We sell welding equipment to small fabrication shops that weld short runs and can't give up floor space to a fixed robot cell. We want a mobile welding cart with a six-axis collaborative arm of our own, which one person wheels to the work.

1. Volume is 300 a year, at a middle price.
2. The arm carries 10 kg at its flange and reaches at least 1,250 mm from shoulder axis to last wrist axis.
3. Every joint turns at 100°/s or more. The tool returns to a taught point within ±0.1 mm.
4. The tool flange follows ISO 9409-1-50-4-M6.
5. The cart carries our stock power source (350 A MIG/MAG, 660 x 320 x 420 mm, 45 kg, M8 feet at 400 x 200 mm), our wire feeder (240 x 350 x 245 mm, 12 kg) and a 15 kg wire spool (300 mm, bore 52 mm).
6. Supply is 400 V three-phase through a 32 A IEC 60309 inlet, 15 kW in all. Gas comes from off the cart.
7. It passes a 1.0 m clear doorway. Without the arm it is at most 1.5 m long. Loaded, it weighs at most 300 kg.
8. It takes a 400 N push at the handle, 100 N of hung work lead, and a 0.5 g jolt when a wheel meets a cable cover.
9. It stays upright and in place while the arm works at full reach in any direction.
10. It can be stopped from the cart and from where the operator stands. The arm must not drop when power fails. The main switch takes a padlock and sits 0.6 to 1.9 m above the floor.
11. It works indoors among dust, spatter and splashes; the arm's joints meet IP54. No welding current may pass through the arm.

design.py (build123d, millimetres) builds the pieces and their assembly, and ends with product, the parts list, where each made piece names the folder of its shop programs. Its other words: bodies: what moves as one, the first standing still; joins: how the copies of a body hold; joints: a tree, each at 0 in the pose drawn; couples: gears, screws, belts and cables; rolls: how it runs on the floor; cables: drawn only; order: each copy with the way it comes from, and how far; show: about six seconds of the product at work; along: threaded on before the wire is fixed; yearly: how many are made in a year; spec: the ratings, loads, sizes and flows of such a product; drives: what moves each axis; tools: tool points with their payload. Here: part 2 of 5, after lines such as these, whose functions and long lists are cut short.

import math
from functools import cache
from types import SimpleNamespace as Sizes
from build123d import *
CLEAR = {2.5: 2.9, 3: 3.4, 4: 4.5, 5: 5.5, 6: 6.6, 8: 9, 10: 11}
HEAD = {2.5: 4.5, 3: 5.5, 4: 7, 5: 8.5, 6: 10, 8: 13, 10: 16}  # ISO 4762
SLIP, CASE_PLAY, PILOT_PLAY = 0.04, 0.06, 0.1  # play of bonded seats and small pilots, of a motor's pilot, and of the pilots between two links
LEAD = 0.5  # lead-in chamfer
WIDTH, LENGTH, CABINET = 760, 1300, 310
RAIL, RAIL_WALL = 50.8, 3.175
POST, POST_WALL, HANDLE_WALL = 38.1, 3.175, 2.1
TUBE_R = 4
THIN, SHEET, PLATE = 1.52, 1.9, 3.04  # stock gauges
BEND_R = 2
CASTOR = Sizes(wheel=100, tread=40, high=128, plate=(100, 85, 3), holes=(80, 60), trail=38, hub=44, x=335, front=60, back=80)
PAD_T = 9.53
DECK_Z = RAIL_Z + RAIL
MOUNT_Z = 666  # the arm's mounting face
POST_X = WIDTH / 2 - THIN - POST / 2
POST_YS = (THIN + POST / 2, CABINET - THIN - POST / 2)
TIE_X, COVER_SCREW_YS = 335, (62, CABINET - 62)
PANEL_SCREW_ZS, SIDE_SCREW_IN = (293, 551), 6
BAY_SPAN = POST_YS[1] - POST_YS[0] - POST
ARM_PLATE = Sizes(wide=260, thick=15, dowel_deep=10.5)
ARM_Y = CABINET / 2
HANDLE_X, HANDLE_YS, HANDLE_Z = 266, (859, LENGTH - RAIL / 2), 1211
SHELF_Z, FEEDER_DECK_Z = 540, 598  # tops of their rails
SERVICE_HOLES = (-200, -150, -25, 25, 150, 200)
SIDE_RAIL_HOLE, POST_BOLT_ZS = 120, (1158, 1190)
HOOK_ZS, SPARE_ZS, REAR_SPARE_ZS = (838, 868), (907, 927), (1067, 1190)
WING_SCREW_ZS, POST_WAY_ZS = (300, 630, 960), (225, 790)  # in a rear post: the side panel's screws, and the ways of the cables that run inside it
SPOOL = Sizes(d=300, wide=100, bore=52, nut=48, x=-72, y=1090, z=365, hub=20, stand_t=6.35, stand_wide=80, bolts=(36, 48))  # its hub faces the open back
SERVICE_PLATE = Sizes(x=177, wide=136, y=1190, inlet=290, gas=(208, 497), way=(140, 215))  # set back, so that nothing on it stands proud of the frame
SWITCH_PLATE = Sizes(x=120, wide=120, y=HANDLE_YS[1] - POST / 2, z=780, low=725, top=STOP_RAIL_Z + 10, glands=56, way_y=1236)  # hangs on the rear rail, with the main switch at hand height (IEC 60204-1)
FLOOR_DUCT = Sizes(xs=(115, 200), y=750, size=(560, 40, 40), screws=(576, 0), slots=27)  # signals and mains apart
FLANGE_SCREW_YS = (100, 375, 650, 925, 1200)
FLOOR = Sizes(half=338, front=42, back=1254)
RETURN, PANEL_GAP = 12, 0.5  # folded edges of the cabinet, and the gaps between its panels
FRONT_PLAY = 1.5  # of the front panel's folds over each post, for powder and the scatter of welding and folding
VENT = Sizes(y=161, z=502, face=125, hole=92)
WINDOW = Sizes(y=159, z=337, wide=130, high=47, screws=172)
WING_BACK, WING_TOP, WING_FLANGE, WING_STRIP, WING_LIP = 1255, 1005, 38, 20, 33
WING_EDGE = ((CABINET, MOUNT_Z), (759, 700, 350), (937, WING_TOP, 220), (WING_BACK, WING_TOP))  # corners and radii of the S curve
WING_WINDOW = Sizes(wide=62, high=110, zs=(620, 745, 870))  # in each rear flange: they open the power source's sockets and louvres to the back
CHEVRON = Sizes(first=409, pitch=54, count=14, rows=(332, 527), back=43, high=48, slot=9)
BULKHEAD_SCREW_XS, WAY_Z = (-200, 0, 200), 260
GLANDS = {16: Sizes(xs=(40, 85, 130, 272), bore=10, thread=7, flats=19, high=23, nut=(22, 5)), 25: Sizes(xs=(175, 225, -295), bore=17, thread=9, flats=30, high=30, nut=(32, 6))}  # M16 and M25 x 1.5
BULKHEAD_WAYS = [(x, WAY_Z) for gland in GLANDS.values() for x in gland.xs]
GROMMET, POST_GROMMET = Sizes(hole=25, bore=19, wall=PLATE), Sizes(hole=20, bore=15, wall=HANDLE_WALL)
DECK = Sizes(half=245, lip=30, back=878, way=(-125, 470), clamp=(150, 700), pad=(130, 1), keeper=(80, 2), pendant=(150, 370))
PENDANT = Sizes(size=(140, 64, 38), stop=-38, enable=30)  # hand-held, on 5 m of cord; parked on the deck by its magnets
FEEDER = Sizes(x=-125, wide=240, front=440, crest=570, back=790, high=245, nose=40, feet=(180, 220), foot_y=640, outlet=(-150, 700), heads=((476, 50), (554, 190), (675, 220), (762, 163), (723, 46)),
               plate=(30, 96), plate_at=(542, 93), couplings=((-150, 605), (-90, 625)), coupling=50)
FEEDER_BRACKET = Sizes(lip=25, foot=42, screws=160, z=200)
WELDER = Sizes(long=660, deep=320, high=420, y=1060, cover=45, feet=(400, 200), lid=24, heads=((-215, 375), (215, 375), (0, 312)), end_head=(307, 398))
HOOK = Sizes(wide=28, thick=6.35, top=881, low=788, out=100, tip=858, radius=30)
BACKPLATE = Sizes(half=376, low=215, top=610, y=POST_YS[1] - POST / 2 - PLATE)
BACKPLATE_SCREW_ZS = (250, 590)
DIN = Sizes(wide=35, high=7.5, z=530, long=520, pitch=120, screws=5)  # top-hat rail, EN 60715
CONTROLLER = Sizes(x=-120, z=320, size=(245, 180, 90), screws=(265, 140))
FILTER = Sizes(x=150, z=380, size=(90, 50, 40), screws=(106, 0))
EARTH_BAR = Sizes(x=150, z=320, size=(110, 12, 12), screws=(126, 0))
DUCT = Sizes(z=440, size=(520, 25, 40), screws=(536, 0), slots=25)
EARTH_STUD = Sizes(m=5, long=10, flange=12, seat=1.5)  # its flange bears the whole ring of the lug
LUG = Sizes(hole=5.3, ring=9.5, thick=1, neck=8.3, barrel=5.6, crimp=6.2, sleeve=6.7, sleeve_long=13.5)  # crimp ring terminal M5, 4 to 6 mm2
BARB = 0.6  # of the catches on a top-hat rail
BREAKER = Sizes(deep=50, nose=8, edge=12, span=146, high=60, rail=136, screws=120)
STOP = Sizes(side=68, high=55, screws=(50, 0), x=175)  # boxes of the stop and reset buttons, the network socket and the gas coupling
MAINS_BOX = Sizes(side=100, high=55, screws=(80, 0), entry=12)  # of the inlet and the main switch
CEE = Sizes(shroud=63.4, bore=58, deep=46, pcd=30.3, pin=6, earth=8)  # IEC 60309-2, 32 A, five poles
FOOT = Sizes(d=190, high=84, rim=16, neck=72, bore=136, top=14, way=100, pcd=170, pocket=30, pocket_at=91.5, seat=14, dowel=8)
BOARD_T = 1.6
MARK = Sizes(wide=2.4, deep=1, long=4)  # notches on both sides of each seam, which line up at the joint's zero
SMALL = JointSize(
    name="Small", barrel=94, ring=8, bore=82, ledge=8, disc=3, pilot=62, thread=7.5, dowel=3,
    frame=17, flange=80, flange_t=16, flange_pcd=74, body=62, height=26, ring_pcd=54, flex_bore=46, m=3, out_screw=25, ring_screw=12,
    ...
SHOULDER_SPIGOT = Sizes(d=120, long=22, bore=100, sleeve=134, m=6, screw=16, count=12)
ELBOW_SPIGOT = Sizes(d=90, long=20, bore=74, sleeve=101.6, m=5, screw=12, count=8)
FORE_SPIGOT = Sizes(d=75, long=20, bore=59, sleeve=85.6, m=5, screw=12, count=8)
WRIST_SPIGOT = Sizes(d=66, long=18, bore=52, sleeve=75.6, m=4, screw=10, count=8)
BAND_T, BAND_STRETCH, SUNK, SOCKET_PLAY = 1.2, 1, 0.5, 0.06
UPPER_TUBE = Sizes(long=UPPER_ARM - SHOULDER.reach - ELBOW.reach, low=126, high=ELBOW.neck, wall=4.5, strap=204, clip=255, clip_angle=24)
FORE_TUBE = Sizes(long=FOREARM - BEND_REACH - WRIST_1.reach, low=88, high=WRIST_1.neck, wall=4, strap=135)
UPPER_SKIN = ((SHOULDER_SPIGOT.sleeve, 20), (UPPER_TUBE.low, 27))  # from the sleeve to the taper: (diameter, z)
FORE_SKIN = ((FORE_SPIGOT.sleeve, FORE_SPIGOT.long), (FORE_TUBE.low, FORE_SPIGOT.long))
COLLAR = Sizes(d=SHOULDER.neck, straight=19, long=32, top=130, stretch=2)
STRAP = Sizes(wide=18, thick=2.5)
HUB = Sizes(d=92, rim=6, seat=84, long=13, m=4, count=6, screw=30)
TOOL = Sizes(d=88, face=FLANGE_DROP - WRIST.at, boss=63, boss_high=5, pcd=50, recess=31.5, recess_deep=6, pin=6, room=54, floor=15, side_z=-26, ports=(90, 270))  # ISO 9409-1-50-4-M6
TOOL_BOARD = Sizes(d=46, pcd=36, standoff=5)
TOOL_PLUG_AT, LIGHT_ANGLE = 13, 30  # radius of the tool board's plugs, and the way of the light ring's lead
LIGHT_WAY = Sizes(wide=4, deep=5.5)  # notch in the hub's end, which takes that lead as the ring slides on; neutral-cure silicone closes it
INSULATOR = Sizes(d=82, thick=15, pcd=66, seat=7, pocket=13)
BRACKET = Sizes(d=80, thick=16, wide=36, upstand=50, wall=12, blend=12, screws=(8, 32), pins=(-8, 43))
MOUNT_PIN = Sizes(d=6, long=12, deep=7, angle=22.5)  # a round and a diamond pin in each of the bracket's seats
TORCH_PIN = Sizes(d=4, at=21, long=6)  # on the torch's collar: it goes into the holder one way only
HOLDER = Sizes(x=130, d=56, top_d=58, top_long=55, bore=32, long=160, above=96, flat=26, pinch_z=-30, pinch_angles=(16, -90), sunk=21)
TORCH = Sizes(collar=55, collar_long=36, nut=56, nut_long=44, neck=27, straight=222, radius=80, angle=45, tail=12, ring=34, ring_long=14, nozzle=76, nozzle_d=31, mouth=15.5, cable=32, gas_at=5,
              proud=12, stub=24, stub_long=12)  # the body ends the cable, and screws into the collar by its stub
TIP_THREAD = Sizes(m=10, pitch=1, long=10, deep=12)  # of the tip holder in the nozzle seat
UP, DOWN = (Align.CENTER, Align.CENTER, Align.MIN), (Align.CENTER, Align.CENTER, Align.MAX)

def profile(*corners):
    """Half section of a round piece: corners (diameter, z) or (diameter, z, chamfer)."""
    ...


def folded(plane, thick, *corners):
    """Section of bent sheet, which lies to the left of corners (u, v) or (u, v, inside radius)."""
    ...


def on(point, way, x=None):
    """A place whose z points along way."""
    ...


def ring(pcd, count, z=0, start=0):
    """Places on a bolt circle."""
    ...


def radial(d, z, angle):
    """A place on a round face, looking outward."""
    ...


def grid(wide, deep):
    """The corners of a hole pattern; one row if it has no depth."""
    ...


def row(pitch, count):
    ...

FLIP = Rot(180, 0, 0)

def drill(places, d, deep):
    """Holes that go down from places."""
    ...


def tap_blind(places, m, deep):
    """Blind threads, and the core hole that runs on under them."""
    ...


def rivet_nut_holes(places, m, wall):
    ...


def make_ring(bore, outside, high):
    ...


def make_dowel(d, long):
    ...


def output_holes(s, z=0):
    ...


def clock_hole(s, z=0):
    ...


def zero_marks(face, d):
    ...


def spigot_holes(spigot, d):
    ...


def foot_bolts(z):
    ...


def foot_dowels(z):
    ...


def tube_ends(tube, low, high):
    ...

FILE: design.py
def tube_d(tube, z):
    """Outside diameter of a link tube along its taper."""
    start, end = (UPPER_SKIN[-1][1], tube.long - ELBOW_SPIGOT.long) if tube is UPPER_TUBE else (FORE_SPIGOT.long, tube.long - WRIST_SPIGOT.long)
    return tube.low + (tube.high - tube.low) * (z - start) / (end - start)


def tube_room(tube, low, high):
    """Corners of the cored inside, between the two sockets."""
    z0, z1 = low.long + 1, tube.long - high.long - 1
    return [(low.d - 4, z0), (tube_d(tube, z0 + 20) - 2 * tube.wall, z0 + 20), (tube_d(tube, z1 - 20) - 2 * tube.wall, z1 - 20), (high.d - 4, z1)]


def link_tube(tube, low, high, *skin):
    """A tapered tube with a socket and a ring of countersunk holes at each end."""
    fit = SOCKET_PLAY
    revolve(profile((high.d + fit, tube.long - high.long - 1), (high.d + fit, tube.long, LEAD), (high.sleeve, tube.long), (high.sleeve, tube.long - high.long), (tube.high, tube.long - high.long),
                    *skin, (low.sleeve, 0), (low.d + fit, 0, LEAD), (low.d + fit, low.long + 1), *tube_room(tube, low, high)), Axis.Z)
    for end, spigot in tube_ends(tube, low, high):
        holes = [end * p for p in spigot_holes(spigot, spigot.sleeve)]
        drill(holes, CLEAR[spigot.m], (spigot.sleeve - spigot.d) / 2 + 1)
        with Locations(*[p * Pos(0, 0, 1 - SUNK) for p in holes]):  # countersinks for ISO 10642
            Cone(spigot.m / 2, 1.12 * spigot.m + 1, 0.62 * spigot.m + 1, align=DOWN, mode=Mode.SUBTRACT)


def clip_holes():
    """Two threads for a cable clip on the front of the upper arm."""
    slope = math.degrees(math.atan((tube_d(UPPER_TUBE, 0) - tube_d(UPPER_TUBE, 1)) / 2))
    return [radial(tube_d(UPPER_TUBE, UPPER_TUBE.clip), UPPER_TUBE.clip, 90 + side * UPPER_TUBE.clip_angle) * Rot(0, slope, 0) for side in (-1, 1)]


def make_upper_arm():
    with BuildPart() as arm:
        link_tube(UPPER_TUBE, SHOULDER_SPIGOT, ELBOW_SPIGOT, *UPPER_SKIN[::-1])
        drill(clip_holes(), 4, UPPER_TUBE.wall + 1)
    return arm.part


def make_forearm():
    with BuildPart() as arm:
        link_tube(FORE_TUBE, FORE_SPIGOT, WRIST_SPIGOT, *FORE_SKIN[::-1])
    return arm.part


def make_collar():
    """Stretched over the shoulder's link screws."""
    seat, bore = SHOULDER_SPIGOT.sleeve - COLLAR.stretch, UPPER_TUBE.low - 1
    with BuildPart() as collar:
        revolve(profile((seat, 0, LEAD), (COLLAR.d, 0), (COLLAR.d - 0.7, COLLAR.straight), (COLLAR.top, COLLAR.long), (bore, COLLAR.long), (bore, 27.5), (seat, 21.5)), Axis.Z)
    return collar.part


def make_seam_band(spigot):
    return make_ring(spigot.sleeve - BAND_STRETCH, spigot.sleeve + 2 * BAND_T, spigot.long)


def strap_eye(tube):
    """How far from a link's axis its strap holds the torch cable."""
    return tube_d(tube, tube.strap) / 2 + TORCH.cable / 2 + 1


def make_strap(tube):
    with BuildPart() as strap:
        for more, mode in ((STRAP.thick, Mode.ADD), (0, Mode.SUBTRACT)):
            arm, cable, apart = tube_d(tube, tube.strap) / 2 + more, TORCH.cable / 2 + 0.5 + more, strap_eye(tube)
            cos = (arm - cable) / apart
            sin = math.sqrt(1 - cos**2)
            with BuildSketch():
                with BuildLine():
                    ThreePointArc((arm * cos, arm * sin), (-arm, 0), (arm * cos, -arm * sin))
                    ThreePointArc((apart + cable * cos, -cable * sin), (apart + cable, 0), (apart + cable * cos, cable * sin))
                    for side in (-1, 1):
                        Line((arm * cos, side * arm * sin), (apart + cable * cos, side * cable * sin))
                make_face()
            extrude(amount=STRAP.wide, mode=mode)
    return strap.part


# ================================================================ wrist end and torch
def hub_holes(z):
    return ring(SMALL.flange_pcd, HUB.count, z)


def tool_holes(z):
    return ring(TOOL.pcd, 4, z, 45)


def bracket_holes(z):
    return ring(INSULATOR.pcd, 4, z)


def seat_pins():
    """In the bracket's seat for the insulator; x points from one to the other."""
    return ring(INSULATOR.pcd, 2, 0, MOUNT_PIN.angle)


def tool_pin(z):
    return Pos(-TOOL.pcd / 2, 0, z)


def tool_ports():
    return [radial(TOOL.d - 2, TOOL.side_z, angle) for angle in TOOL.ports]


HUB_SCREW_Z = -HUB.long + 8 - HUB.screw
TOOL_FLOOR = TOOL.floor - TOOL.face


def tool_board_holes(z):
    return ring(TOOL_BOARD.pcd, 2, TOOL_FLOOR + z)


def make_tool_board():
    with BuildPart() as board:
        Cylinder(TOOL_BOARD.d / 2, BOARD_T, align=UP)
        drill(ring(TOOL_BOARD.pcd, 2, BOARD_T), 3.2, BOARD_T)
    return board.part


def make_flange_hub():
    with BuildPart() as hub:
        revolve(profile((SMALL.pilot, 0, 0.3), (HUB.d, 0, 0.3), (HUB.d, -HUB.rim), (HUB.seat, -HUB.rim), (HUB.seat, -HUB.long, LEAD), (SMALL.pilot, -HUB.long, 0.3)), Axis.Z)
        drill(output_holes(SMALL), SMALL.m, HUB.long)
        drill(hub_holes(0), HUB.m, HUB.long)
        drill([clock_hole(SMALL)], SMALL.dowel - 0.02, HUB.long)
        drill(zero_marks(Pos(), HUB.d), MARK.wide, MARK.long)
        with Locations(Rot(0, 0, LIGHT_ANGLE) * Pos(0, 0, -HUB.long)):
            Box(HUB.d / 2, LIGHT_WAY.wide, LIGHT_WAY.deep, align=(Align.MIN, Align.CENTER, Align.MIN), mode=Mode.SUBTRACT)
    return hub.part


def make_tool_flange():
    front, pilot = -TOOL.face, SMALL.pilot - SLIP
    with BuildPart() as flange:
        revolve(profile((0, front + TOOL.recess_deep), (TOOL.recess, front + TOOL.recess_deep), (TOOL.recess, front, LEAD), (TOOL.boss, front, LEAD), (TOOL.boss, front + TOOL.boss_high), (TOOL.d, front + TOOL.boss_high, 1),
                        (TOOL.d, -HUB.long), (pilot, -HUB.long), (pilot, 2 - HUB.long, LEAD), (TOOL.room, 2 - HUB.long), (TOOL.room, front + TOOL.floor), (0, front + TOOL.floor)), Axis.Z)
        drill(hub_holes(-HUB.long), CLEAR[HUB.m], TOOL.face)
        drill(hub_holes(HUB_SCREW_Z), HEAD[HUB.m] + 1, TOOL.face)
        tap_blind([p * FLIP for p in tool_holes(front)], 6, 9)
        drill([tool_pin(front) * FLIP], TOOL.pin, 7)
        drill([p * Pos(0, 0, 2) for p in tool_ports()], 16, 2)
        drill(tool_ports(), 12, 18)
        tap_blind(tool_board_holes(0), 3, 6.5)
    return flange.part


def make_port(high):
    """A teach button or a tool socket: a bezel on an M12 x 1 barrel."""
    with BuildPart() as port:
        revolve(profile((0, -18), (12, -18, LEAD), (12, 0), (15, 0), (15, high, 0.6), (10, high), (10, high - 0.6), (9, high - 0.6), (9, high), (0, high)), Axis.Z)
    return port.part


def make_insulator():
    """z = 0 is the tool flange's face."""
    with BuildPart() as disc:
        revolve(profile((0, 3), (TOOL.recess - 0.05, 3, LEAD), (TOOL.recess - 0.05, 0), (INSULATOR.d, 0, LEAD), (INSULATOR.d, -INSULATOR.thick, LEAD), (0, -INSULATOR.thick)), Axis.Z)
        drill(tool_holes(0), CLEAR[6], INSULATOR.thick)
        drill(tool_holes(-INSULATOR.seat), INSULATOR.pocket, INSULATOR.thick)
        drill([tool_pin(0)], TOOL.pin + 0.02, MOUNT_PIN.deep)
        drill([Pos(0, 0, -INSULATOR.thick) * p * FLIP for p in seat_pins()], MOUNT_PIN.d + 0.02, MOUNT_PIN.deep)
        drill(bracket_holes(0), 6, INSULATOR.thick)
    return disc.part


BRACKET_END, BRACKET_Z = HOLDER.x - HOLDER.flat, -INSULATOR.thick


def upstand_pins():
    return [on((BRACKET_END, 0, z), (1, 0, 0), (0, 0, 1)) for z in BRACKET.pins]


def make_torch_bracket():
    """z = 0 is the face that seats on the insulator."""
    with BuildPart() as bracket:
        with BuildSketch() as plan:
            Circle(BRACKET.d / 2)
            Rectangle(BRACKET_END, BRACKET.wide, align=(Align.MIN, Align.CENTER))
            fillet(plan.vertices().filter_by(lambda v: 0 < v.X < BRACKET.d / 2), BRACKET.blend)
        extrude(amount=-BRACKET.thick)
        with Locations((BRACKET_END - BRACKET.wall / 2, 0, 0)):
            Box(BRACKET.wall, BRACKET.wide, BRACKET.upstand, align=UP)
        drill(bracket_holes(0), CLEAR[6], BRACKET.thick)
        drill([on((BRACKET_END, 0, z), (1, 0, 0)) for z in BRACKET.screws], CLEAR[6], BRACKET.wall)
        drill(seat_pins() + upstand_pins(), MOUNT_PIN.d - 0.02, MOUNT_PIN.deep)
    return bracket.part


def holder_holes(zs=BRACKET.screws):
    return [radial(2 * HOLDER.flat, BRACKET_Z + z, 180) for z in zs]


def pinch_holes(d):
    return [radial(d, HOLDER.pinch_z, angle) for angle in HOLDER.pinch_angles]


HOLDER_LOW = HOLDER.above - HOLDER.long
TORCH_PIN_AT = Pos(-TORCH_PIN.at, 0, HOLDER_LOW)


def make_torch_holder():
    """z = 0 lies level with the tool flange's face."""
    step, bore = HOLDER.above - HOLDER.top_long, HOLDER.bore + 0.1
    with BuildPart() as holder:
        revolve(profile((bore, HOLDER_LOW, LEAD), (HOLDER.d, HOLDER_LOW, 1), (HOLDER.d, step - 1), (HOLDER.top_d, step), (HOLDER.top_d, HOLDER.above, 1.5), (bore, HOLDER.above, LEAD)), Axis.Z)
        with Locations((-HOLDER.flat - 5, 0, BRACKET_Z - BRACKET.thick - 0.1)):  # the bracket seats in this flat
            Box(10, HOLDER.d, BRACKET.thick + BRACKET.upstand + 0.2, align=UP, mode=Mode.SUBTRACT)
        drill(holder_holes(), 6, HOLDER.flat - 10)
        drill(holder_holes(BRACKET.pins), MOUNT_PIN.d + 0.02, MOUNT_PIN.deep)
        drill([TORCH_PIN_AT * FLIP], TORCH_PIN.d + 0.02, TORCH_PIN.long + 1.5)
        front, side = pinch_holes(HOLDER.d)
        drill([front], 16, HOLDER.d / 2 - 10)
        with Locations(front * Pos(0, 0, 1)):
            Cone(8, HOLDER.sunk / 2 + 1, HOLDER.sunk / 2 - 7, align=DOWN, mode=Mode.SUBTRACT)
        drill([side], 10, HOLDER.d / 2 - 10)
    return holder.part


NUT_Z = HOLDER_LOW - TORCH.collar_long - 4
NECK_Z = NUT_Z - TORCH.nut_long
BEND_Z = NECK_Z - TORCH.straight
NECK_END = Pos(-TORCH.radius, 0, BEND_Z) * Rot(0, TORCH.angle, 0) * Pos(TORCH.radius, 0, -TORCH.tail)  # the head points down its z
TIP = -TORCH.ring_long - TORCH.nozzle
TIP_SEAT = Pos(0, 0, -TORCH.ring_long - 18) * FLIP  # the face that the tip holder is screwed against
TORCH_TOP = HOLDER.above + TORCH.proud


def make_torch_body():
    """The insulated front end of the cable: it is nowhere wider than the holder's bore, and goes in from above."""
    end = HOLDER_LOW - TORCH.stub_long
    with BuildPart() as body:
        revolve(profile((5, TORCH_TOP), (HOLDER.bore, TORCH_TOP, 1), (HOLDER.bore, HOLDER_LOW, 1), (TORCH.stub, HOLDER_LOW), (TORCH.stub, end, 1), (8, end), (8, TORCH_TOP - 14), (5, TORCH_TOP - 14)), Axis.Z)
        drill([Pos(TORCH.gas_at, 0, TORCH_TOP)], 4, 24)  # gas flows round the liner
    return body.part


def make_torch_collar():
    low, floor = HOLDER_LOW - TORCH.collar_long, HOLDER_LOW - TORCH.stub_long - 1
    with BuildPart() as collar:
        revolve(profile((TORCH.stub, HOLDER_LOW), (TORCH.collar - 6, HOLDER_LOW), (TORCH.collar - 6, HOLDER_LOW - 3), (TORCH.collar, HOLDER_LOW - 3, 1), (TORCH.collar, low, 2),
                        (44, low), (44, NUT_Z - 22), (8, NUT_Z - 22), (8, floor), (TORCH.stub, floor)), Axis.Z)
        with Locations(TORCH_PIN_AT * Pos(0, 0, -1)):
            add(make_dowel(TORCH_PIN.d, TORCH_PIN.long + 1))
        with Locations(radial(TORCH.collar, low + 16, 32)):  # window of the neck's locking key
            Box(20, 7, 8, mode=Mode.SUBTRACT)
        screw_heads([radial(TORCH.collar - 1, low + 7, 70)])
    return collar.part


def make_neck_nut():
    with BuildPart() as nut:
        revolve(profile((44, NUT_Z), (TORCH.nut, NUT_Z, 2), (TORCH.nut, NECK_Z + 10), (TORCH.nut - 12, NECK_Z), (TORCH.neck + 0.4, NECK_Z), (TORCH.neck + 0.4, NUT_Z - 30), (44, NUT_Z - 30)), Axis.Z)
        drill(ring(TORCH.nut + 22, 6, NUT_Z, 15), 28, TORCH.nut_long)  # finger flutes
    return nut.part


def neck_tube(outside, bore, top, past=0):
    with BuildLine(Plane.XZ) as path:
        start = Line((0, top), (0, BEND_Z))
        JernArc(start @ 1, start % 1, TORCH.radius, -TORCH.angle)
    with BuildSketch(Plane.XY.offset(top)) as section:
        Circle(outside / 2)
        Circle(bore / 2, mode=Mode.SUBTRACT)
    sweep(section.sketch, Wire([*path.edges(), Edge.make_line(path.wire() @ 1, (NECK_END * Pos(0, 0, -past)).position)]))


def make_swan_neck():
    with BuildPart() as neck:
        neck_tube(TORCH.neck, 8, NUT_Z - 22)
        revolve(profile((8, NUT_Z - 22), (42, NUT_Z - 22), (42, NUT_Z - 30), (8, NUT_Z - 30)), Axis.Z)
    return neck.part


def make_liner():
    with BuildPart() as liner:
        neck_tube(4.6, 1.6, TORCH_TOP, past=TORCH.ring_long + 36)
        revolve(profile((1.6, TORCH_TOP), (5, TORCH_TOP), (5, TORCH_TOP - 12), (1.6, TORCH_TOP - 12)), Axis.Z)  # nipple
    return liner.part


def make_neck_ring():
    with BuildPart() as seat:
        revolve(profile((8, 0), (TORCH.ring, 0, 3), (TORCH.ring, -TORCH.ring_long), (25, -TORCH.ring_long), (25, -TORCH.ring_long - 18), (8, -TORCH.ring_long - 18)), Axis.Z)
        drill([TIP_SEAT], TIP_THREAD.m, TIP_THREAD.deep)
    return seat.part


def make_diffuser():
    top = -TORCH.ring_long - 18
    with BuildPart() as diffuser:
        revolve(profile((13, top), (23, top), (23, top - 8), (13, top - 8)), Axis.Z)
        drill([radial(23, top - 4, 45 * k) for k in range(8)], 3, 6)
    return diffuser.part


def make_tip_holder():
    top = -TORCH.ring_long - 18
    with BuildPart() as holder:
        revolve(profile((6.4, top + TIP_THREAD.long), (TIP_THREAD.m, top + TIP_THREAD.long), (TIP_THREAD.m, top), (13, top), (13, top - 8), (17, top - 8), (13, top - 28), (8, top - 28), (8, top - 18), (6.4, top - 18)), Axis.Z)
        drill([radial(13, top - 4, 90 * k) for k in range(4)], 3, 6)
    return holder.part


def make_contact_tip():
    top = -TORCH.ring_long - 36
    with BuildPart() as tip:
        revolve(profile((1.3, top), (8, top), (8, top - 10), (10, top - 10), (10, top - 20), (6, TIP + 2), (1.3, TIP + 2)), Axis.Z)
    return tip.part


def make_nozzle():
    top = -TORCH.ring_long
    with BuildPart() as nozzle:
        revolve(profile((25, top), (TORCH.nozzle_d, top, 1), (TORCH.nozzle_d, top - 40), (TORCH.nozzle_d - 2, top - 42), (TORCH.nozzle_d - 2, top - 52), (TORCH.mouth + 5, TIP), (TORCH.mouth, TIP), (25, top - 50)), Axis.Z)
    return nozzle.part


# ================================================================ cart frame: tubes lie along their own z
def square_tube(size, wall, long):
    with BuildSketch() as section:
        RectangleRounded(size, size, TUBE_R)
        RectangleRounded(size - 2 * wall, size - 2 * wall, TUBE_R - wall, mode=Mode.SUBTRACT)
    extrude(section.sketch, amount=long / 2, both=True)


def wall_holes(size, angle, zs, aside=0):
    """Places on the wall of a tube that faces that angle from its x."""
    return [radial(size, z, angle) * Pos(0, aside, 0) for z in zs]


def mitre(long):
    """Both ends at 45 degrees; the long side faces +x."""
    for end in (-1, 1):
        split(bisect_by=Plane((0, 0, end * (long - RAIL) / 2), z_dir=(1, 0, -end)))


def side_rail_holes():
    return wall_holes(RAIL, 90, [y - LENGTH / 2 for y in FLANGE_SCREW_YS])


def make_side_rail():
    with BuildPart() as rail:
        square_tube(RAIL, RAIL_WALL, LENGTH + 2)
        mitre(LENGTH)
        rivet_nut_holes(side_rail_holes(), 6, RAIL_WALL)
    return rail.part


def make_end_rail():
    with BuildPart() as rail:
        square_tube(RAIL, RAIL_WALL, WIDTH + 2)
        mitre(WIDTH)
    return rail.part


CROSS_LONG = WIDTH - 2 * RAIL
STAND_BOLTS = [(SPOOL.x + x, SPOOL.y) for x, _ in grid(SPOOL.bolts[1], 0)]


def cross_rail_holes():
    return wall_holes(RAIL, 90, [x for x, _ in STAND_BOLTS])


def make_cross_rail():
    with BuildPart() as rail:
        square_tube(RAIL, RAIL_WALL, CROSS_LONG)
        rivet_nut_holes(cross_rail_holes(), 8, RAIL_WALL)
    return rail.part


def make_castor_pad():
    with BuildPart() as pad:
        with BuildSketch():
            RectangleRounded(CASTOR.plate[0] + 4, CASTOR.plate[1] + 3, 5)
            with Locations(*grid(*CASTOR.holes)):
                Circle(4, mode=Mode.SUBTRACT)
        extrude(amount=PAD_T)
    return pad.part


POST_LONG = MOUNT_Z - POST - DECK_Z
POST_Z = DECK_Z + POST_LONG / 2


def post_holes():
    """For the panels' rivet nuts: the outer face looks along -y."""
    zs = [z - POST_Z for z in PANEL_SCREW_ZS]
    return wall_holes(POST, -90, zs) + wall_holes(POST, 0, zs, -SIDE_SCREW_IN) + wall_holes(POST, 180, zs, SIDE_SCREW_IN)


def post_plate_holes():
    return wall_holes(POST, 90, [z - POST_Z for z in BACKPLATE_SCREW_ZS])


def make_cabinet_post():
    with BuildPart() as post:
        square_tube(POST, POST_WALL, POST_LONG)
        rivet_nut_holes(post_holes(), 8, POST_WALL)
        rivet_nut_holes(post_plate_holes(), 6, POST_WALL)
    return post.part


TOP_RAIL_LONG = WIDTH - 2 * THIN - 2 * BEND_R


def top_rail_holes():
    return wall_holes(POST, 0, BULKHEAD_SCREW_XS)


def make_top_rail():
    with BuildPart() as rail:
        square_tube(POST, POST_WALL, TOP_RAIL_LONG)
        rivet_nut_holes(top_rail_holes(), 6, POST_WALL)
    return rail.part


def tie_holes():
    return wall_holes(POST, 90, [y - ARM_Y for y in COVER_SCREW_YS])


def make_top_tie():
    with BuildPart() as tie:
        square_tube(POST, POST_WALL, BAY_SPAN)
        rivet_nut_holes(tie_holes(), 8, POST_WALL)
    return tie.part


def make_arm_plate():
    with BuildPart() as plate:
        Box(ARM_PLATE.wide, BAY_SPAN, ARM_PLATE.thick, align=DOWN)
        drill(foot_bolts(0), 8, ARM_PLATE.thick)
        drill(foot_dowels(0), FOOT.dowel - 0.02, ARM_PLATE.dowel_deep)  # blind, so that no pin drops into the switchgear
        with Locations(*foot_dowels(-ARM_PLATE.dowel_deep)):
            Cone(0, FOOT.dowel / 2 - 0.01, 0.3 * FOOT.dowel, align=DOWN, mode=Mode.SUBTRACT)
    return plate.part


HANDLE_LONG = HANDLE_Z - DECK_Z
HANDLE_MID = DECK_Z + HANDLE_LONG / 2
HANDLE_WIDE, HANDLE_DEEP = 2 * HANDLE_X - POST, HANDLE_YS[1] - HANDLE_YS[0] - POST


def handle_post_holes():
    bolts = [z - HANDLE_MID for z in POST_BOLT_ZS]
    return wall_holes(POST, -90, [z - HANDLE_MID for z in HOOK_ZS]) + wall_holes(POST, 0, bolts) + wall_holes(POST, 180, bolts)


def spare_holes():
    return wall_holes(POST, -90, [z - HANDLE_MID for z in SPARE_ZS])


def vent_hole():
    return wall_holes(POST, -90, [0])


def service_holes():
    return wall_holes(POST, 90, SERVICE_HOLES)


def handle_side_holes():
    return wall_holes(POST, 0, (-SIDE_RAIL_HOLE, SIDE_RAIL_HOLE))


def make_handle_tube(long, holes=(), d=5, nuts=()):
    with BuildPart() as tube:
        square_tube(POST, HANDLE_WALL, long)
        if holes:
            drill(holes, d, HANDLE_WALL)
        if nuts:
            rivet_nut_holes(nuts, 5, HANDLE_WALL)
    return tube.part


def make_handle_post():
    return make_handle_tube(HANDLE_LONG, spare_holes(), nuts=handle_post_holes())


def rear_post_holes():
    return wall_holes(POST, 0, [z - HANDLE_MID for z in WING_SCREW_ZS])


def rear_post_ways():
    return wall_holes(POST, 180, [z - HANDLE_MID for z in POST_WAY_ZS])


def rear_spare_holes():
    return wall_holes(POST, 0, [z - HANDLE_MID for z in REAR_SPARE_ZS])


def make_rear_post():
    with BuildPart() as post:
        add(make_handle_tube(HANDLE_LONG, rear_spare_holes(), 9, rear_post_holes()))
        drill(rear_post_ways(), POST_GROMMET.hole, HANDLE_WALL)
    return post.part


def make_handle_cross_rail():
    return make_handle_tube(HANDLE_WIDE, vent_hole())


def make_service_rail():
    return make_handle_tube(HANDLE_WIDE, nuts=service_holes())


def make_handle_side_rail():
    return make_handle_tube(HANDLE_DEEP, handle_side_holes(), 9)


def make_tube_plug():
    with BuildPart() as plug:
        with BuildSketch():
            RectangleRounded(POST, POST, TUBE_R)
        extrude(amount=5)
        fillet(plug.faces().sort_by(Axis.Z)[-1].edges(), 3)
        with BuildSketch():
            RectangleRounded(POST - 2 * HANDLE_WALL, POST - 2 * HANDLE_WALL, TUBE_R - HANDLE_WALL)
            Rectangle(POST - 10, POST - 10, mode=Mode.SUBTRACT)
        extrude(amount=-14)
    return plug.part


# ================================================================ sheet metal: x and y, x and z, or y and z, are the cart's
def floor_nuts():
    return [Pos(x, FLOOR_DUCT.y + y, SHEET) for x in FLOOR_DUCT.xs for y, _ in grid(*FLOOR_DUCT.screws)]


def make_floor():
    with BuildPart() as floor:
        with BuildSketch():
            with Locations((0, FLOOR.front)):
                RectangleRounded(2 * FLOOR.half, FLOOR.back - FLOOR.front, 2, align=(Align.CENTER, Align.MIN))
            with Locations((-HANDLE_X, HANDLE_YS[0]), (HANDLE_X, HANDLE_YS[0])):
                RectangleRounded(POST + 12, POST + 12, 5, mode=Mode.SUBTRACT)
            with Locations(*STAND_BOLTS):
                Circle(5, mode=Mode.SUBTRACT)
        extrude(amount=SHEET)
        rivet_nut_holes(floor_nuts(), 4, SHEET)
    return floor.part


def service_ways():
    """For the gas hose and the signal cables."""
    return [SERVICE_PLATE.gas, SERVICE_PLATE.way]


def box_nuts(box, x, z):
    return [on((x + aside, 0, z), (0, 1, 0)) for aside, _ in grid(*box.screws)]


def service_plate_nuts():
    return box_nuts(MAINS_BOX, SERVICE_PLATE.x, SERVICE_PLATE.inlet) + box_nuts(STOP, *SERVICE_PLATE.gas)


def switch_plate_nuts():
    return box_nuts(MAINS_BOX, SWITCH_PLATE.x, SWITCH_PLATE.z)


def make_switch_plate():
    """Its outer face lies on y = 0."""
    p = SWITCH_PLATE
    with BuildPart() as plate:
        with BuildSketch(Plane.XZ):
            with Locations((p.x, p.low)):
                RectangleRounded(p.wide, p.top - p.low, 5, align=(Align.CENTER, Align.MIN))
        extrude(amount=PLATE)
        rivet_nut_holes(switch_plate_nuts(), 5, PLATE)
    return plate.part


def make_service_plate():
    """Stands between floor and shelf; its outer face lies on y = 0."""
    low = DECK_Z + SHEET
    with BuildPart() as plate:
        with BuildSketch(Plane.XZ):
            with Locations((SERVICE_PLATE.x, low)):
                RectangleRounded(SERVICE_PLATE.wide, SHELF_Z - low, 2, align=(Align.CENTER, Align.MIN))
            with Locations(*service_ways()):
                Circle(GROMMET.hole / 2, mode=Mode.SUBTRACT)
        extrude(amount=PLATE)
        rivet_nut_holes(service_plate_nuts(), 5, PLATE)
    return plate.part


def welder_feet():
    return [(x, WELDER.y + y) for x, y in grid(*WELDER.feet)]


SHELF_WAYS = [(SWITCH_PLATE.x + x, SWITCH_PLATE.way_y) for x in row(SWITCH_PLATE.glands, 2)]  # from the main switch, and to it


def make_shelf():
    with BuildPart() as shelf:
        with BuildSketch():
            with Locations((0, sum(HANDLE_YS) / 2)):
                RectangleRounded(HANDLE_WIDE - 12, HANDLE_DEEP + POST, 2)
                RectangleRounded(HANDLE_WIDE + POST, HANDLE_DEEP - 12, 2)
            with Locations(*welder_feet()):
                Circle(5, mode=Mode.SUBTRACT)
            with Locations(*SHELF_WAYS):
                Circle(GROMMET.hole / 2, mode=Mode.SUBTRACT)
        extrude(amount=PLATE)
    return shelf.part


PANEL_LOW, PANEL_TOP = DECK_Z + PANEL_GAP, MOUNT_Z + THIN - RETURN - PANEL_GAP
SIDE_SCREW_YS = (POST_YS[0] + SIDE_SCREW_IN, POST_YS[1] - SIDE_SCREW_IN)
PANEL_SCREWS = [(side * POST_X, z) for side in (-1, 1) for z in PANEL_SCREW_ZS]

TOP_RAIL_Z = MOUNT_Z - POST / 2


def make_front_panel():
    x = WIDTH / 2 + FRONT_PLAY
    with BuildPart() as panel:
        extrude(folded(Plane.XY.offset(PANEL_LOW), THIN, (-x, RETURN), (-x, 0), (x, 0), (x, RETURN)), amount=MOUNT_Z - PANEL_LOW, dir=(0, 0, 1))
        drill([on((x, 0, z), (0, -1, 0)) for x, z in PANEL_SCREWS], 10, THIN)
    return panel.part


COVER_SCREWS = [(side * TIE_X, y) for side in (-1, 1) for y in COVER_SCREW_YS]


def make_top_cover():
    x = WIDTH / 2
    with BuildPart() as cover:
        extrude(folded(Plane.XZ, THIN, (x, THIN - RETURN), (x, THIN), (-x, THIN), (-x, THIN - RETURN)), amount=CABINET, dir=(0, 1, 0))
        with Locations((-x, 0, 0), (x, 0, 0)):  # room for the front panel's folds
            Box(2 * (THIN + BEND_R), 2 * (RETURN + PANEL_GAP), 3 * RETURN, mode=Mode.SUBTRACT)
        drill([Pos(0, ARM_Y, THIN)], FOOT.d + 2, THIN)
        drill([Pos(x, y, THIN) for x, y in COVER_SCREWS], 10, THIN)
    return cover.part


WINDOW_SCREW_YS = (WINDOW.y - WINDOW.screws / 2, WINDOW.y + WINDOW.screws / 2)


def make_cabinet_side(window):
    with BuildPart() as side:
        with BuildSketch(Plane.YZ):
            with Locations((RETURN + PANEL_GAP, PANEL_LOW)):
                RectangleRounded(CABINET - RETURN - 2 * PANEL_GAP, PANEL_TOP - PANEL_LOW, 2, align=Align.MIN)
            with Locations(*[(y, z) for y in SIDE_SCREW_YS for z in PANEL_SCREW_ZS]):
                Circle(5, mode=Mode.SUBTRACT)
            with Locations((VENT.y, VENT.z)):
                RectangleRounded(VENT.hole, VENT.hole, 1, mode=Mode.SUBTRACT)
            if window:
                with Locations((WINDOW.y, WINDOW.z)):
                    RectangleRounded(WINDOW.wide, WINDOW.high, 1, mode=Mode.SUBTRACT)
                with Locations(*[(y, WINDOW.z) for y in WINDOW_SCREW_YS]):
                    Circle(CLEAR[4] / 2, mode=Mode.SUBTRACT)
        extrude(amount=THIN)
    return side.part


def make_bulkhead():
    low = DECK_Z + SHEET + PANEL_GAP
    with BuildPart() as wall:
        with BuildSketch(Plane.XZ):
            with Locations((0, low)):
                RectangleRounded(TOP_RAIL_LONG, MOUNT_Z - PANEL_GAP - low, 2, align=(Align.CENTER, Align.MIN))
            with Locations(*PANEL_SCREWS):
                Circle(5, mode=Mode.SUBTRACT)
            with Locations(*[(x, TOP_RAIL_Z) for x in BULKHEAD_SCREW_XS]):
                Circle(4, mode=Mode.SUBTRACT)
            for m, gland in GLANDS.items():
                with Locations(*[(x, WAY_Z) for x in gland.xs]):
                    Circle(m / 2 + 0.25, mode=Mode.SUBTRACT)
        extrude(amount=THIN)
    return wall.part


def gear_screws(gear):
    return [(getattr(gear, "x", 0) + x, gear.z + z) for x, z in grid(*gear.screws)]


DIN_SCREWS = [(x, DIN.z) for x in row(DIN.pitch, DIN.screws)]
GEAR_SCREWS = [p for gear in (CONTROLLER, FILTER, EARTH_BAR, DUCT) for p in gear_screws(gear)]
BACKPLATE_SCREWS = [(side * POST_X, z) for side in (-1, 1) for z in BACKPLATE_SCREW_ZS]


def backplate_nuts():
    return [on((x, 0, z), (0, -1, 0)) for x, z in DIN_SCREWS + GEAR_SCREWS]


def make_backplate():
    with BuildPart() as plate:
        with BuildSketch(Plane.XZ):
            with Locations((0, BACKPLATE.low)):
                RectangleRounded(2 * BACKPLATE.half, BACKPLATE.top - BACKPLATE.low, 3, align=(Align.CENTER, Align.MIN))
            with Locations(*BULKHEAD_WAYS):
                Circle(GROMMET.hole / 2, mode=Mode.SUBTRACT)
            with Locations(*BACKPLATE_SCREWS):
                Circle(4, mode=Mode.SUBTRACT)
        extrude(amount=-PLATE)
        rivet_nut_holes(backplate_nuts(), 4, PLATE)
    return plate.part


BREAKER_BACK = BREAKER.deep + DIN.high + 0.5  # from the side panel to the bracket's floor


def breaker_bracket_nuts():
    return [Pos(x, 0, 0) for x, _ in grid(WINDOW.screws, 0)] + [Pos(x, 0, -BREAKER_BACK) for x, _ in grid(BREAKER.screws, 0)]


def make_breaker_bracket():
    """A hat section; its feet lie on z = 0."""
    x, foot = BREAKER.span / 2, WINDOW.screws / 2 + BREAKER.edge
    with BuildPart() as bracket:
        extrude(folded(Plane.XZ, SHEET, (foot, 0), (x, 0), (x, -BREAKER_BACK), (-x, -BREAKER_BACK), (-x, 0), (-foot, 0)), amount=BREAKER.high / 2, both=True)
        rivet_nut_holes(breaker_bracket_nuts(), 4, SHEET)
    return bracket.part


WING_FOLD = SHEET + BEND_R
WING_LINE = ((CABINET + WING_FOLD, MOUNT_Z), *WING_EDGE[1:3], (WING_BACK - WING_FOLD, WING_TOP))


def make_side_panel(side):
    """The teal panel on the right (1) or left (-1); its outer face lies on x = 0."""
    low, (start, hollow, crest, end), leg = DECK_Z + WING_FOLD, WING_LINE, WING_FOLD + 1
    lip = HANDLE_X + POST / 2 + SHEET - WIDTH / 2  # the rear flange reaches in to the handle's post, and is screwed to it
    with BuildPart() as panel:
        with BuildSketch(Plane.YZ) as blank:
            Polygon((start[0], low), (end[0], low), end, crest[:2], hollow[:2], start, align=None)
            fillet(blank.vertices().sort_by_distance(hollow[:2])[0], hollow[2] + SHEET)
            fillet(blank.vertices().sort_by_distance(crest[:2])[0], crest[2])
            with BuildSketch(mode=Mode.PRIVATE) as chevron:
                half = CHEVRON.slot / 2
                Polygon((-half, 0), (CHEVRON.back - half, -CHEVRON.high), (CHEVRON.back + half, -CHEVRON.high), (half, 0), (CHEVRON.back + half, CHEVRON.high), (CHEVRON.back - half, CHEVRON.high), align=None)
                fillet(chevron.vertices(), 1.5)
            with Locations(*[(CHEVRON.first + k * CHEVRON.pitch, z) for k in range(CHEVRON.count) for z in CHEVRON.rows]):
                add(chevron.sketch, mode=Mode.SUBTRACT)
        extrude(amount=-SHEET)
        extrude(folded(Plane.XZ.offset(-start[0] - 4), SHEET, (-WING_FLANGE, DECK_Z), (0, DECK_Z), (0, DECK_Z + leg)), amount=end[0] - start[0] - 8, dir=(0, 1, 0))
        extrude(folded(Plane.XY.offset(low + 4), SHEET, (-WING_FLANGE, CABINET), (0, CABINET), (0, CABINET + leg)), amount=MOUNT_Z - low - 10, dir=(0, 0, 1))
        extrude(folded(Plane.XY.offset(low + 4), SHEET, (0, WING_BACK - leg), (0, WING_BACK), (lip, WING_BACK), (lip, WING_BACK + WING_LIP)), amount=WING_TOP - low - 5, dir=(0, 0, 1))
        with BuildSketch(Plane.XZ.offset(-WING_BACK)):
            with Locations(*[(lip / 2, z) for z in WING_WINDOW.zs]):
                RectangleRounded(WING_WINDOW.wide, WING_WINDOW.high, 8)
        extrude(amount=SHEET, both=True, mode=Mode.SUBTRACT)
        drill([on((lip, HANDLE_YS[1], z), (1, 0, 0)) for z in WING_SCREW_ZS], 7, SHEET)
        drill([Pos(-RAIL / 2, y, DECK_Z + SHEET) for y in FLANGE_SCREW_YS[1:]], 8, SHEET)
        drill([on((POST_X - WIDTH / 2, CABINET, z), (0, -1, 0)) for z in PANEL_SCREW_ZS], 10, SHEET)
        if side < 0:
            mirror(about=Plane.YZ, mode=Mode.REPLACE)
    return panel.part


def make_edge_strip():
    with BuildPart() as strip:
        extrude(folded(Plane.YZ, SHEET, *WING_LINE), amount=WING_STRIP / 2, both=True)
    return strip.part


FEEDER_Z = FEEDER_DECK_Z + SHEET
FEEDER_FEET = [(FEEDER.x + x, FEEDER.foot_y + y) for x, y in grid(*FEEDER.feet)]
DECK_SCREWS = [(x, HANDLE_YS[0]) for x in (SERVICE_HOLES[1], SERVICE_HOLES[-2])]
BRACKET_SCREWS = [(FEEDER.x + x, FEEDER.back + FEEDER_BRACKET.foot - 14) for x, _ in grid(FEEDER_BRACKET.screws, 0)]


def deck_nuts():
    return [Pos(x, y, SHEET) for x, y in BRACKET_SCREWS]


def make_feeder_deck():
    """z = 0 is its underside."""
    x, top = DECK.half, TOP_RAIL_Z + 12 - FEEDER_DECK_Z
    with BuildPart() as deck:
        extrude(folded(Plane.YZ, SHEET, (CABINET, top), (CABINET, 0), (DECK.back, 0)), amount=x - WING_FOLD, both=True)
        extrude(folded(Plane.XZ.offset(-CABINET - 20), SHEET, (x, -DECK.lip), (x, SHEET), (-x, SHEET), (-x, -DECK.lip)), amount=HANDLE_YS[0] - POST - CABINET - 20, dir=(0, 1, 0))
        drill([on((x, CABINET, TOP_RAIL_Z - FEEDER_DECK_Z), (0, -1, 0)) for x in BULKHEAD_SCREW_XS[::2]], 8, SHEET)
        drill([on((0, CABINET, TOP_RAIL_Z - FEEDER_DECK_Z), (0, -1, 0))], 13, SHEET)  # clears the bulkhead's screw
        drill([Pos(x, y, SHEET) for x, y in FEEDER_FEET + DECK_SCREWS], 7, SHEET)
        rivet_nut_holes(deck_nuts(), 4, SHEET)
        drill([Pos(*DECK.way, SHEET)], 20, SHEET)
    return deck.part


def make_feeder_bracket():
    """Stands on z = 0 behind the feeder, whose back is y = 0."""
    x, b = FEEDER.wide / 2, FEEDER_BRACKET
    with BuildPart() as bracket:
        extrude(folded(Plane.YZ, SHEET, (0, FEEDER.high), (0, 0), (b.foot, 0)), amount=x - WING_FOLD, both=True)
        extrude(folded(Plane.XY.offset(8), SHEET, (-x, b.lip), (-x, 0), (x, 0), (x, b.lip)), amount=FEEDER.high - 8, dir=(0, 0, 1))
        drill([on((x, 0, b.z), (0, -1, 0)) for x, _ in grid(b.screws, 0)], 7, SHEET)
        drill([Pos(x, b.foot - 14, SHEET) for x, _ in grid(b.screws, 0)], 5, SHEET)
    return bracket.part


SPOOL_HIGH = SPOOL.z - DECK_Z - SHEET


def make_spool_stand():
    with BuildPart() as stand:
        extrude(folded(Plane.XZ, SPOOL.stand_t, (0, SPOOL_HIGH + 30), (0, 0, 8), (SPOOL.bolts[0] + 18, 0)), amount=SPOOL.stand_wide / 2, both=True)
        drill([on((0, 0, SPOOL_HIGH), (-1, 0, 0))], CLEAR[10], SPOOL.stand_t)
        drill([Pos(SPOOL.bolts[0], y, SPOOL.stand_t) for y, _ in grid(SPOOL.bolts[1], 0)], CLEAR[8], SPOOL.stand_t)
    return stand.part


def make_hook():
    """Its back lies on y = 0."""
    with BuildPart() as hook:
        extrude(folded(Plane.YZ, HOOK.thick, (-HOOK.out, HOOK.tip), (-HOOK.out, HOOK.low, HOOK.radius), (0, HOOK.low, HOOK.radius), (0, HOOK.top)), amount=HOOK.wide / 2, both=True)
        fillet(hook.edges().filter_by(Axis.Y).filter_by(lambda e: e.center().Z > HOOK.tip - 1), 10)
        drill([on((0, 0, z), (0, 1, 0)) for z in HOOK_ZS], CLEAR[5], HOOK.thick)
    return hook.part


# ================================================================ bought units of the cart
FIXED_AXLE = Pos(0, 0, CASTOR.wheel / 2 - CASTOR.high) * Rot(90, 0, 0)
AXLE = Pos(-CASTOR.trail, 0, 0) * FIXED_AXLE
CROWN_Z = -13


def make_castor_plate():
    with BuildPart() as plate:
        with BuildSketch():
            RectangleRounded(*CASTOR.plate[:2], 7.5)
            with Locations(*grid(*CASTOR.holes)):
                Circle(CLEAR[8] / 2, mode=Mode.SUBTRACT)
        extrude(amount=-CASTOR.plate[2])
        revolve(profile((0, -3), (46, -3), (58, -7.5), (12, -7.5), (12, -15.7), (18, -15.7), (12, -18.7), (0, -18.7)), Axis.Z)  # upper race and king pin
    return plate.part


def axle_bolt(axle):
    with Locations(axle):
        Cylinder(5, CASTOR.hub + 21)
    for side in (0, 180):  # its head and nut
        with BuildSketch(Plane(axle * Rot(side, 0, 0) * Pos(0, 0, CASTOR.hub / 2 + 2.5))) as head:
            RegularPolygon(8, 6, major_radius=False)
        extrude(head.sketch, amount=6.5)


def make_fixed_fork():
    axle = FIXED_AXLE.position
    with BuildPart() as fork:
        with BuildSketch(Plane.XZ) as cheek:
            Polygon((26, 0), (-26, 0), (-15, axle.Z - 14), (15, axle.Z - 14), align=None)
            fillet(cheek.vertices().group_by(Axis.Y)[0], 11)
        extrude(amount=CASTOR.hub / 2 + 2.5, both=True)
        Box(CASTOR.wheel, CASTOR.hub, CASTOR.high, align=DOWN, mode=Mode.SUBTRACT)
        with BuildSketch():
            RectangleRounded(*CASTOR.plate[:2], 7.5)
            with Locations(*grid(*CASTOR.holes)):
                Circle(CLEAR[8] / 2, mode=Mode.SUBTRACT)
        extrude(amount=-CASTOR.plate[2])
        axle_bolt(FIXED_AXLE)
    return fork.part


def make_swivel_fork():
    axle = AXLE.position
    with BuildPart() as fork:
        with BuildSketch(Plane.YZ):
            with Locations((0, CROWN_Z - CASTOR.high)):
                RectangleRounded(CASTOR.hub + 5, 2 * CASTOR.high, 6)
                RectangleRounded(CASTOR.hub, 2 * CASTOR.high - 5, 3.5, mode=Mode.SUBTRACT)
        extrude(amount=CASTOR.wheel, both=True)
        with BuildSketch(Plane.XZ) as cheek:
            Polygon((32, CROWN_Z), (-28, CROWN_Z), (-30, -24), (axle.X - 17, axle.Z - 14), (axle.X + 9, axle.Z - 14), (32, -23), align=None)
            fillet(cheek.vertices().group_by(Axis.Y)[0], 11)
        extrude(amount=CASTOR.hub, both=True, mode=Mode.INTERSECT)
        revolve(profile((12.2, CROWN_Z), (64, CROWN_Z), (58, -8), (12.2, -8)), Axis.Z)  # lower race
        drill([Pos(0, 0, 0)], 12.2, 20)
        axle_bolt(AXLE)
        extrude(folded(Plane.XZ, 2.5, (-111, -33), (-78, -22), (-20, -22)), amount=CASTOR.hub / 2 - 2, both=True)  # the brake's pedal
        with Locations((-22, 0, -20.75)):  # its rivet
            Cylinder(3, CASTOR.hub + 2, rotation=(90, 0, 0))
    return fork.part


def make_castor_wheel():
    d, w, hub = CASTOR.wheel, CASTOR.tread / 2, CASTOR.hub / 2 - 0.2
    with BuildPart() as wheel:
        revolve(profile((10.2, -hub), (22, -hub), (22, -6), (66, -6), (66, 1 - w), (76, 1 - w), (76, -w), (d, -w), (d, w), (76, w), (76, w - 1), (66, w - 1), (66, 6), (22, 6), (22, hub), (10.2, hub)), Axis.Z)
        fillet(wheel.edges().filter_by(GeomType.CIRCLE).group_by(SortBy.RADIUS)[-1], 7)
    return wheel.part


def make_vent():
    """Filter fan or outlet filter: the louvred face lies on z = 0, barbs catch behind the sheet."""
    with BuildPart() as vent:
        with BuildSketch():
            RectangleRounded(VENT.face, VENT.face, 4)
        extrude(amount=6)
        with Locations((0, 0, 6)):
            with GridLocations(0, 8.5, 1, 13):
                Box(VENT.face - 16, 4, 8, mode=Mode.SUBTRACT)
        with BuildSketch():
            RectangleRounded(VENT.hole - 0.4, VENT.hole - 0.4, 2)
            Circle(VENT.hole / 2 - 4, mode=Mode.SUBTRACT)
        extrude(amount=-40)
        for side in (-1, 1):
            with BuildSketch(Plane.XZ):
                edge = side * (VENT.hole / 2 - 0.2)
                Polygon((edge, -THIN - 0.1), (edge + side * 0.8, -THIN - 0.1), (edge, -THIN - 5), align=None)
            extrude(amount=10, both=True)
    return vent.part


def make_fan():
    with BuildPart() as fan:
        with BuildSketch(Plane.XY.offset(-40)):
            RectangleRounded(VENT.hole - 2, VENT.hole - 2, 6)
            Circle(VENT.hole / 2 - 3, mode=Mode.SUBTRACT)
            Circle(17)
            with PolarLocations(29, 7):
                Rectangle(30, 9, rotation=20)
        extrude(amount=-25)
    return fan.part


def make_grommet(g):
    """The sheet lies from z = 0 up."""
    with BuildPart() as grommet:
        revolve(profile((g.bore, -2), (g.hole + 1.6, -2, 1), (g.hole + 1.6, 0), (g.hole, 0), (g.hole, g.wall), (g.hole + 5, g.wall), (g.hole + 5, g.wall + 2.5, 1), (g.bore, g.wall + 2.5)), Axis.Z)
    return grommet.part


def make_gland(m):
    """Its sealing ring lies on z = 0; the dome nut grips the cable."""
    g = GLANDS[m]
    with BuildPart() as gland:
        with BuildSketch():
            RegularPolygon(g.flats / 2, 6, major_radius=False)
        extrude(amount=0.7 * g.high)
        revolve(profile((0, -g.thread), (m, -g.thread, LEAD), (m, 0), (g.flats - 1, 0), (g.flats - 1, g.high, 3), (0, g.high)), Axis.Z)
        Hole(g.bore / 2)
    return gland.part


def make_earth_stud():
    s = EARTH_STUD
    with BuildPart() as stud:
        revolve(profile((0, 0), (s.flange, 0), (s.flange, s.seat), (s.m, s.seat), (s.m, s.long, LEAD), (0, s.long)), Axis.Z)
    return stud.part


def make_lug():
    """A crimped ring terminal; its wire leaves along x."""
    with BuildPart() as lug:
        with BuildSketch():
            Circle(LUG.ring / 2)
            Rectangle(LUG.neck - 0.2, 0.85 * LUG.barrel, align=(Align.MIN, Align.CENTER))
            Circle(LUG.hole / 2, mode=Mode.SUBTRACT)
        extrude(amount=LUG.thick)
        with BuildSketch(Plane((LUG.neck - 0.8, 0, LUG.barrel / 2), z_dir=(1, 0, 0))):
            Circle(LUG.barrel / 2)
            Circle(LUG.barrel / 2 - LUG.thick, mode=Mode.SUBTRACT)
        extrude(amount=LUG.crimp)
    return lug.part


def make_lug_sleeve():
    with BuildPart() as sleeve:
        with BuildSketch(Plane((LUG.neck, 0, LUG.barrel / 2), z_dir=(1, 0, 0))):
            Circle(LUG.sleeve / 2)
            Circle(LUG.barrel / 2 + 0.03, mode=Mode.SUBTRACT)
        extrude(amount=LUG.sleeve_long)
        fillet(sleeve.edges().filter_by(GeomType.CIRCLE).group_by(Axis.X)[-1].sort_by(SortBy.RADIUS)[-1], 0.2)
    return sleeve.part


def make_din_rail(long, pitch, screws=2):
    with BuildPart() as rail:
        with BuildSketch(Plane.YZ):
            Rectangle(27, DIN.high, align=(Align.CENTER, Align.MIN))
            with Locations((0, DIN.high - 0.5)):
                Rectangle(DIN.wide, 1)
            with Locations((0, 1)):
                Rectangle(25, DIN.high, align=(Align.CENTER, Align.MIN), mode=Mode.SUBTRACT)
        extrude(amount=long / 2, both=True)
        drill([Pos(x, 0, 1) for x in row(pitch, screws)], CLEAR[4], 1)
    return rail.part


def make_rail_device(wide, high, deep, poles=0):
    """Switchgear that clips on a top-hat rail, whose face is z = 0; a breaker has a nose and a toggle for each pole."""
    with BuildPart() as device:
        with Locations((0, 0, -3)):
            Box(wide, high, deep + 3, align=UP)
        Box(wide, DIN.wide, 1, align=DOWN, mode=Mode.SUBTRACT)
        with BuildSketch(Plane.YZ):  # between the two catches
            Polygon((BARB - DIN.wide / 2, -1), (DIN.wide / 2 - BARB, -1), (DIN.wide / 2 + BARB, -3), (-BARB - DIN.wide / 2, -3), align=None)
        extrude(amount=wide, both=True, mode=Mode.SUBTRACT)
        with Locations((0, -DIN.wide / 2 - 2.5, -3), (0, DIN.wide / 2 + 2.5, -3)):
            Box(wide, 2, 14, align=UP, mode=Mode.SUBTRACT)
        with Locations((0, -DIN.wide / 2 + 0.5, 0), (0, DIN.wide / 2 - 0.5, 0)):
            Box(wide, 1, 11, align=UP, mode=Mode.SUBTRACT)
        with Locations((0, 0, deep)):
            if poles:
                Box(wide, 45, BREAKER.nose, align=UP)
            else:
                with Locations((0, high / 2, 0), (0, -high / 2, 0)):  # terminal steps
                    Box(wide - 6, 24, 20, mode=Mode.SUBTRACT)
    return device.part


def make_toggles(poles):
    with BuildPart() as toggles:
        with Locations((0, -8, BREAKER.deep + BREAKER.nose)):
            with GridLocations(18, 0, poles, 1):
                Box(12, 18, 3, align=UP)
            with Locations((0, -5, 3)):
                Box(18 * poles - 4, 8, 3, align=UP)
    return toggles.part


def make_gear_box(gear):
    """A boxed unit with two mounting ears, standing on z = 0."""
    with BuildPart() as box:
        Box(*gear.size, align=UP)
        fillet(box.edges().filter_by(Axis.Z), 2)
        Box(gear.screws[0] + 14, gear.size[1], 2, align=UP)
        drill([Pos(x, y, 2) for x, y in grid(*gear.screws)], CLEAR[4], 2)
        if gear in (DUCT, FLOOR_DUCT):
            with Locations((0, 0, 3)):
                Box(gear.size[0], gear.size[1] - 4, gear.size[2] - 5, align=UP, mode=Mode.SUBTRACT)
                with GridLocations(20, 0, gear.slots, 1):
                    Box(10, gear.size[1], gear.size[2] - 8, align=UP, mode=Mode.SUBTRACT)
    return box.part


def surface_box(box):
    """Held by two M5 screws; a cable may come in through its back."""
    with BuildSketch() as plan:
        RectangleRounded(box.side, box.side, 6)
    extrude(plan.sketch, amount=box.high)
    drill([Pos(x, 0, box.high) for x, _ in grid(*box.screws)], CLEAR[5], box.high)
    drill([Pos(x, 0, box.high) for x, _ in grid(*box.screws)], 11, box.high - 4)
    drill([FLIP], GROMMET.hole + 4, 3)


def make_rear_unit(d, high):
    """With a round socket or a button's collar."""
    with BuildPart() as unit:
        surface_box(STOP)
        with Locations((0, 0, STOP.high)):
            Cylinder(d / 2, high, align=UP)
        drill([Pos(0, 0, STOP.high + high)], d - 6, high)
    return unit.part


# Threaded entries for glands: two under the main switch, and one on top of the inlet
SWITCH_ENTRIES = [on((x, MAINS_BOX.side / 2, MAINS_BOX.high / 2), (0, 1, 0)) for x in row(SWITCH_PLATE.glands, 2)]
INLET_ENTRY = on((SHELF_WAYS[1][0] - SERVICE_PLATE.x, -MAINS_BOX.side / 2, MAINS_BOX.high / 2), (0, -1, 0))


def make_mains_inlet():
    """IEC 60309-2, 32 A, 3P+N+PE, earth at 6 o'clock."""
    with BuildPart() as inlet:
        surface_box(MAINS_BOX)
        drill([INLET_ENTRY], 25, MAINS_BOX.entry)
        with Locations((0, 0, MAINS_BOX.high)):
            Cylinder(CEE.shroud / 2, CEE.deep, align=UP)
            with Locations((0, CEE.shroud / 2, 0)):  # key
                Cylinder(3, CEE.deep, align=UP)
        drill([Pos(0, 0, MAINS_BOX.high + CEE.deep)], CEE.bore, CEE.deep)
        for k, place in enumerate(ring(CEE.pcd, 5, MAINS_BOX.high, 90)):
            with Locations(place):
                Cylinder((CEE.pin if k else CEE.earth) / 2, CEE.deep - (9 if k else 1), align=UP)
    return inlet.part


def make_main_switch():
    with BuildPart() as switch:
        surface_box(MAINS_BOX)
        drill(SWITCH_ENTRIES, 25, MAINS_BOX.entry)
        with Locations((0, 0, MAINS_BOX.high)):
            Cylinder(32, 8, align=UP)
    return switch.part


def make_main_switch_handle():
    with BuildPart() as handle:
        with Locations((0, 0, MAINS_BOX.high + 8)):
            Cylinder(25, 8, align=UP)
            Box(14, 58, 28, align=UP)
        drill([on((7, y, MAINS_BOX.high + 26), (1, 0, 0)) for y in (-14, 14)], 8, 14)  # for padlocks
    return handle.part


def make_pendant():
    with BuildPart() as pendant:
        Box(*PENDANT.size, align=UP)
        fillet(pendant.edges().filter_by(Axis.Z), 12)
        with Locations((0, 0, PENDANT.size[2])):
            with Locations((PENDANT.stop, 0)):
                Cylinder(14, 8, align=UP)
            with Locations((PENDANT.enable, 0)):  # enabling switch
                Cylinder(11, 5, align=UP)
    return pendant.part


def make_pendant_stop():
    z = PENDANT.size[2] + 8
    with BuildPart() as button:
        revolve(profile((0, z), (22, z), (22, z + 7), (38, z + 7), (38, z + 18, 5), (0, z + 18)), Axis.Z)
    return button.part


def make_stop_button():
    z = STOP.high
    with BuildPart() as button:
        revolve(profile((0, z), (22, z), (22, z + 16), (38, z + 16), (38, z + 28, 5), (0, z + 28)), Axis.Z)
    return button.part


def make_reset_button():
    with BuildPart() as button:
        revolve(profile((0, STOP.high), (22, STOP.high), (22, STOP.high + 9, 1), (0, STOP.high + 9)), Axis.Z)
    return button.part


WELDER_FOOT = 8
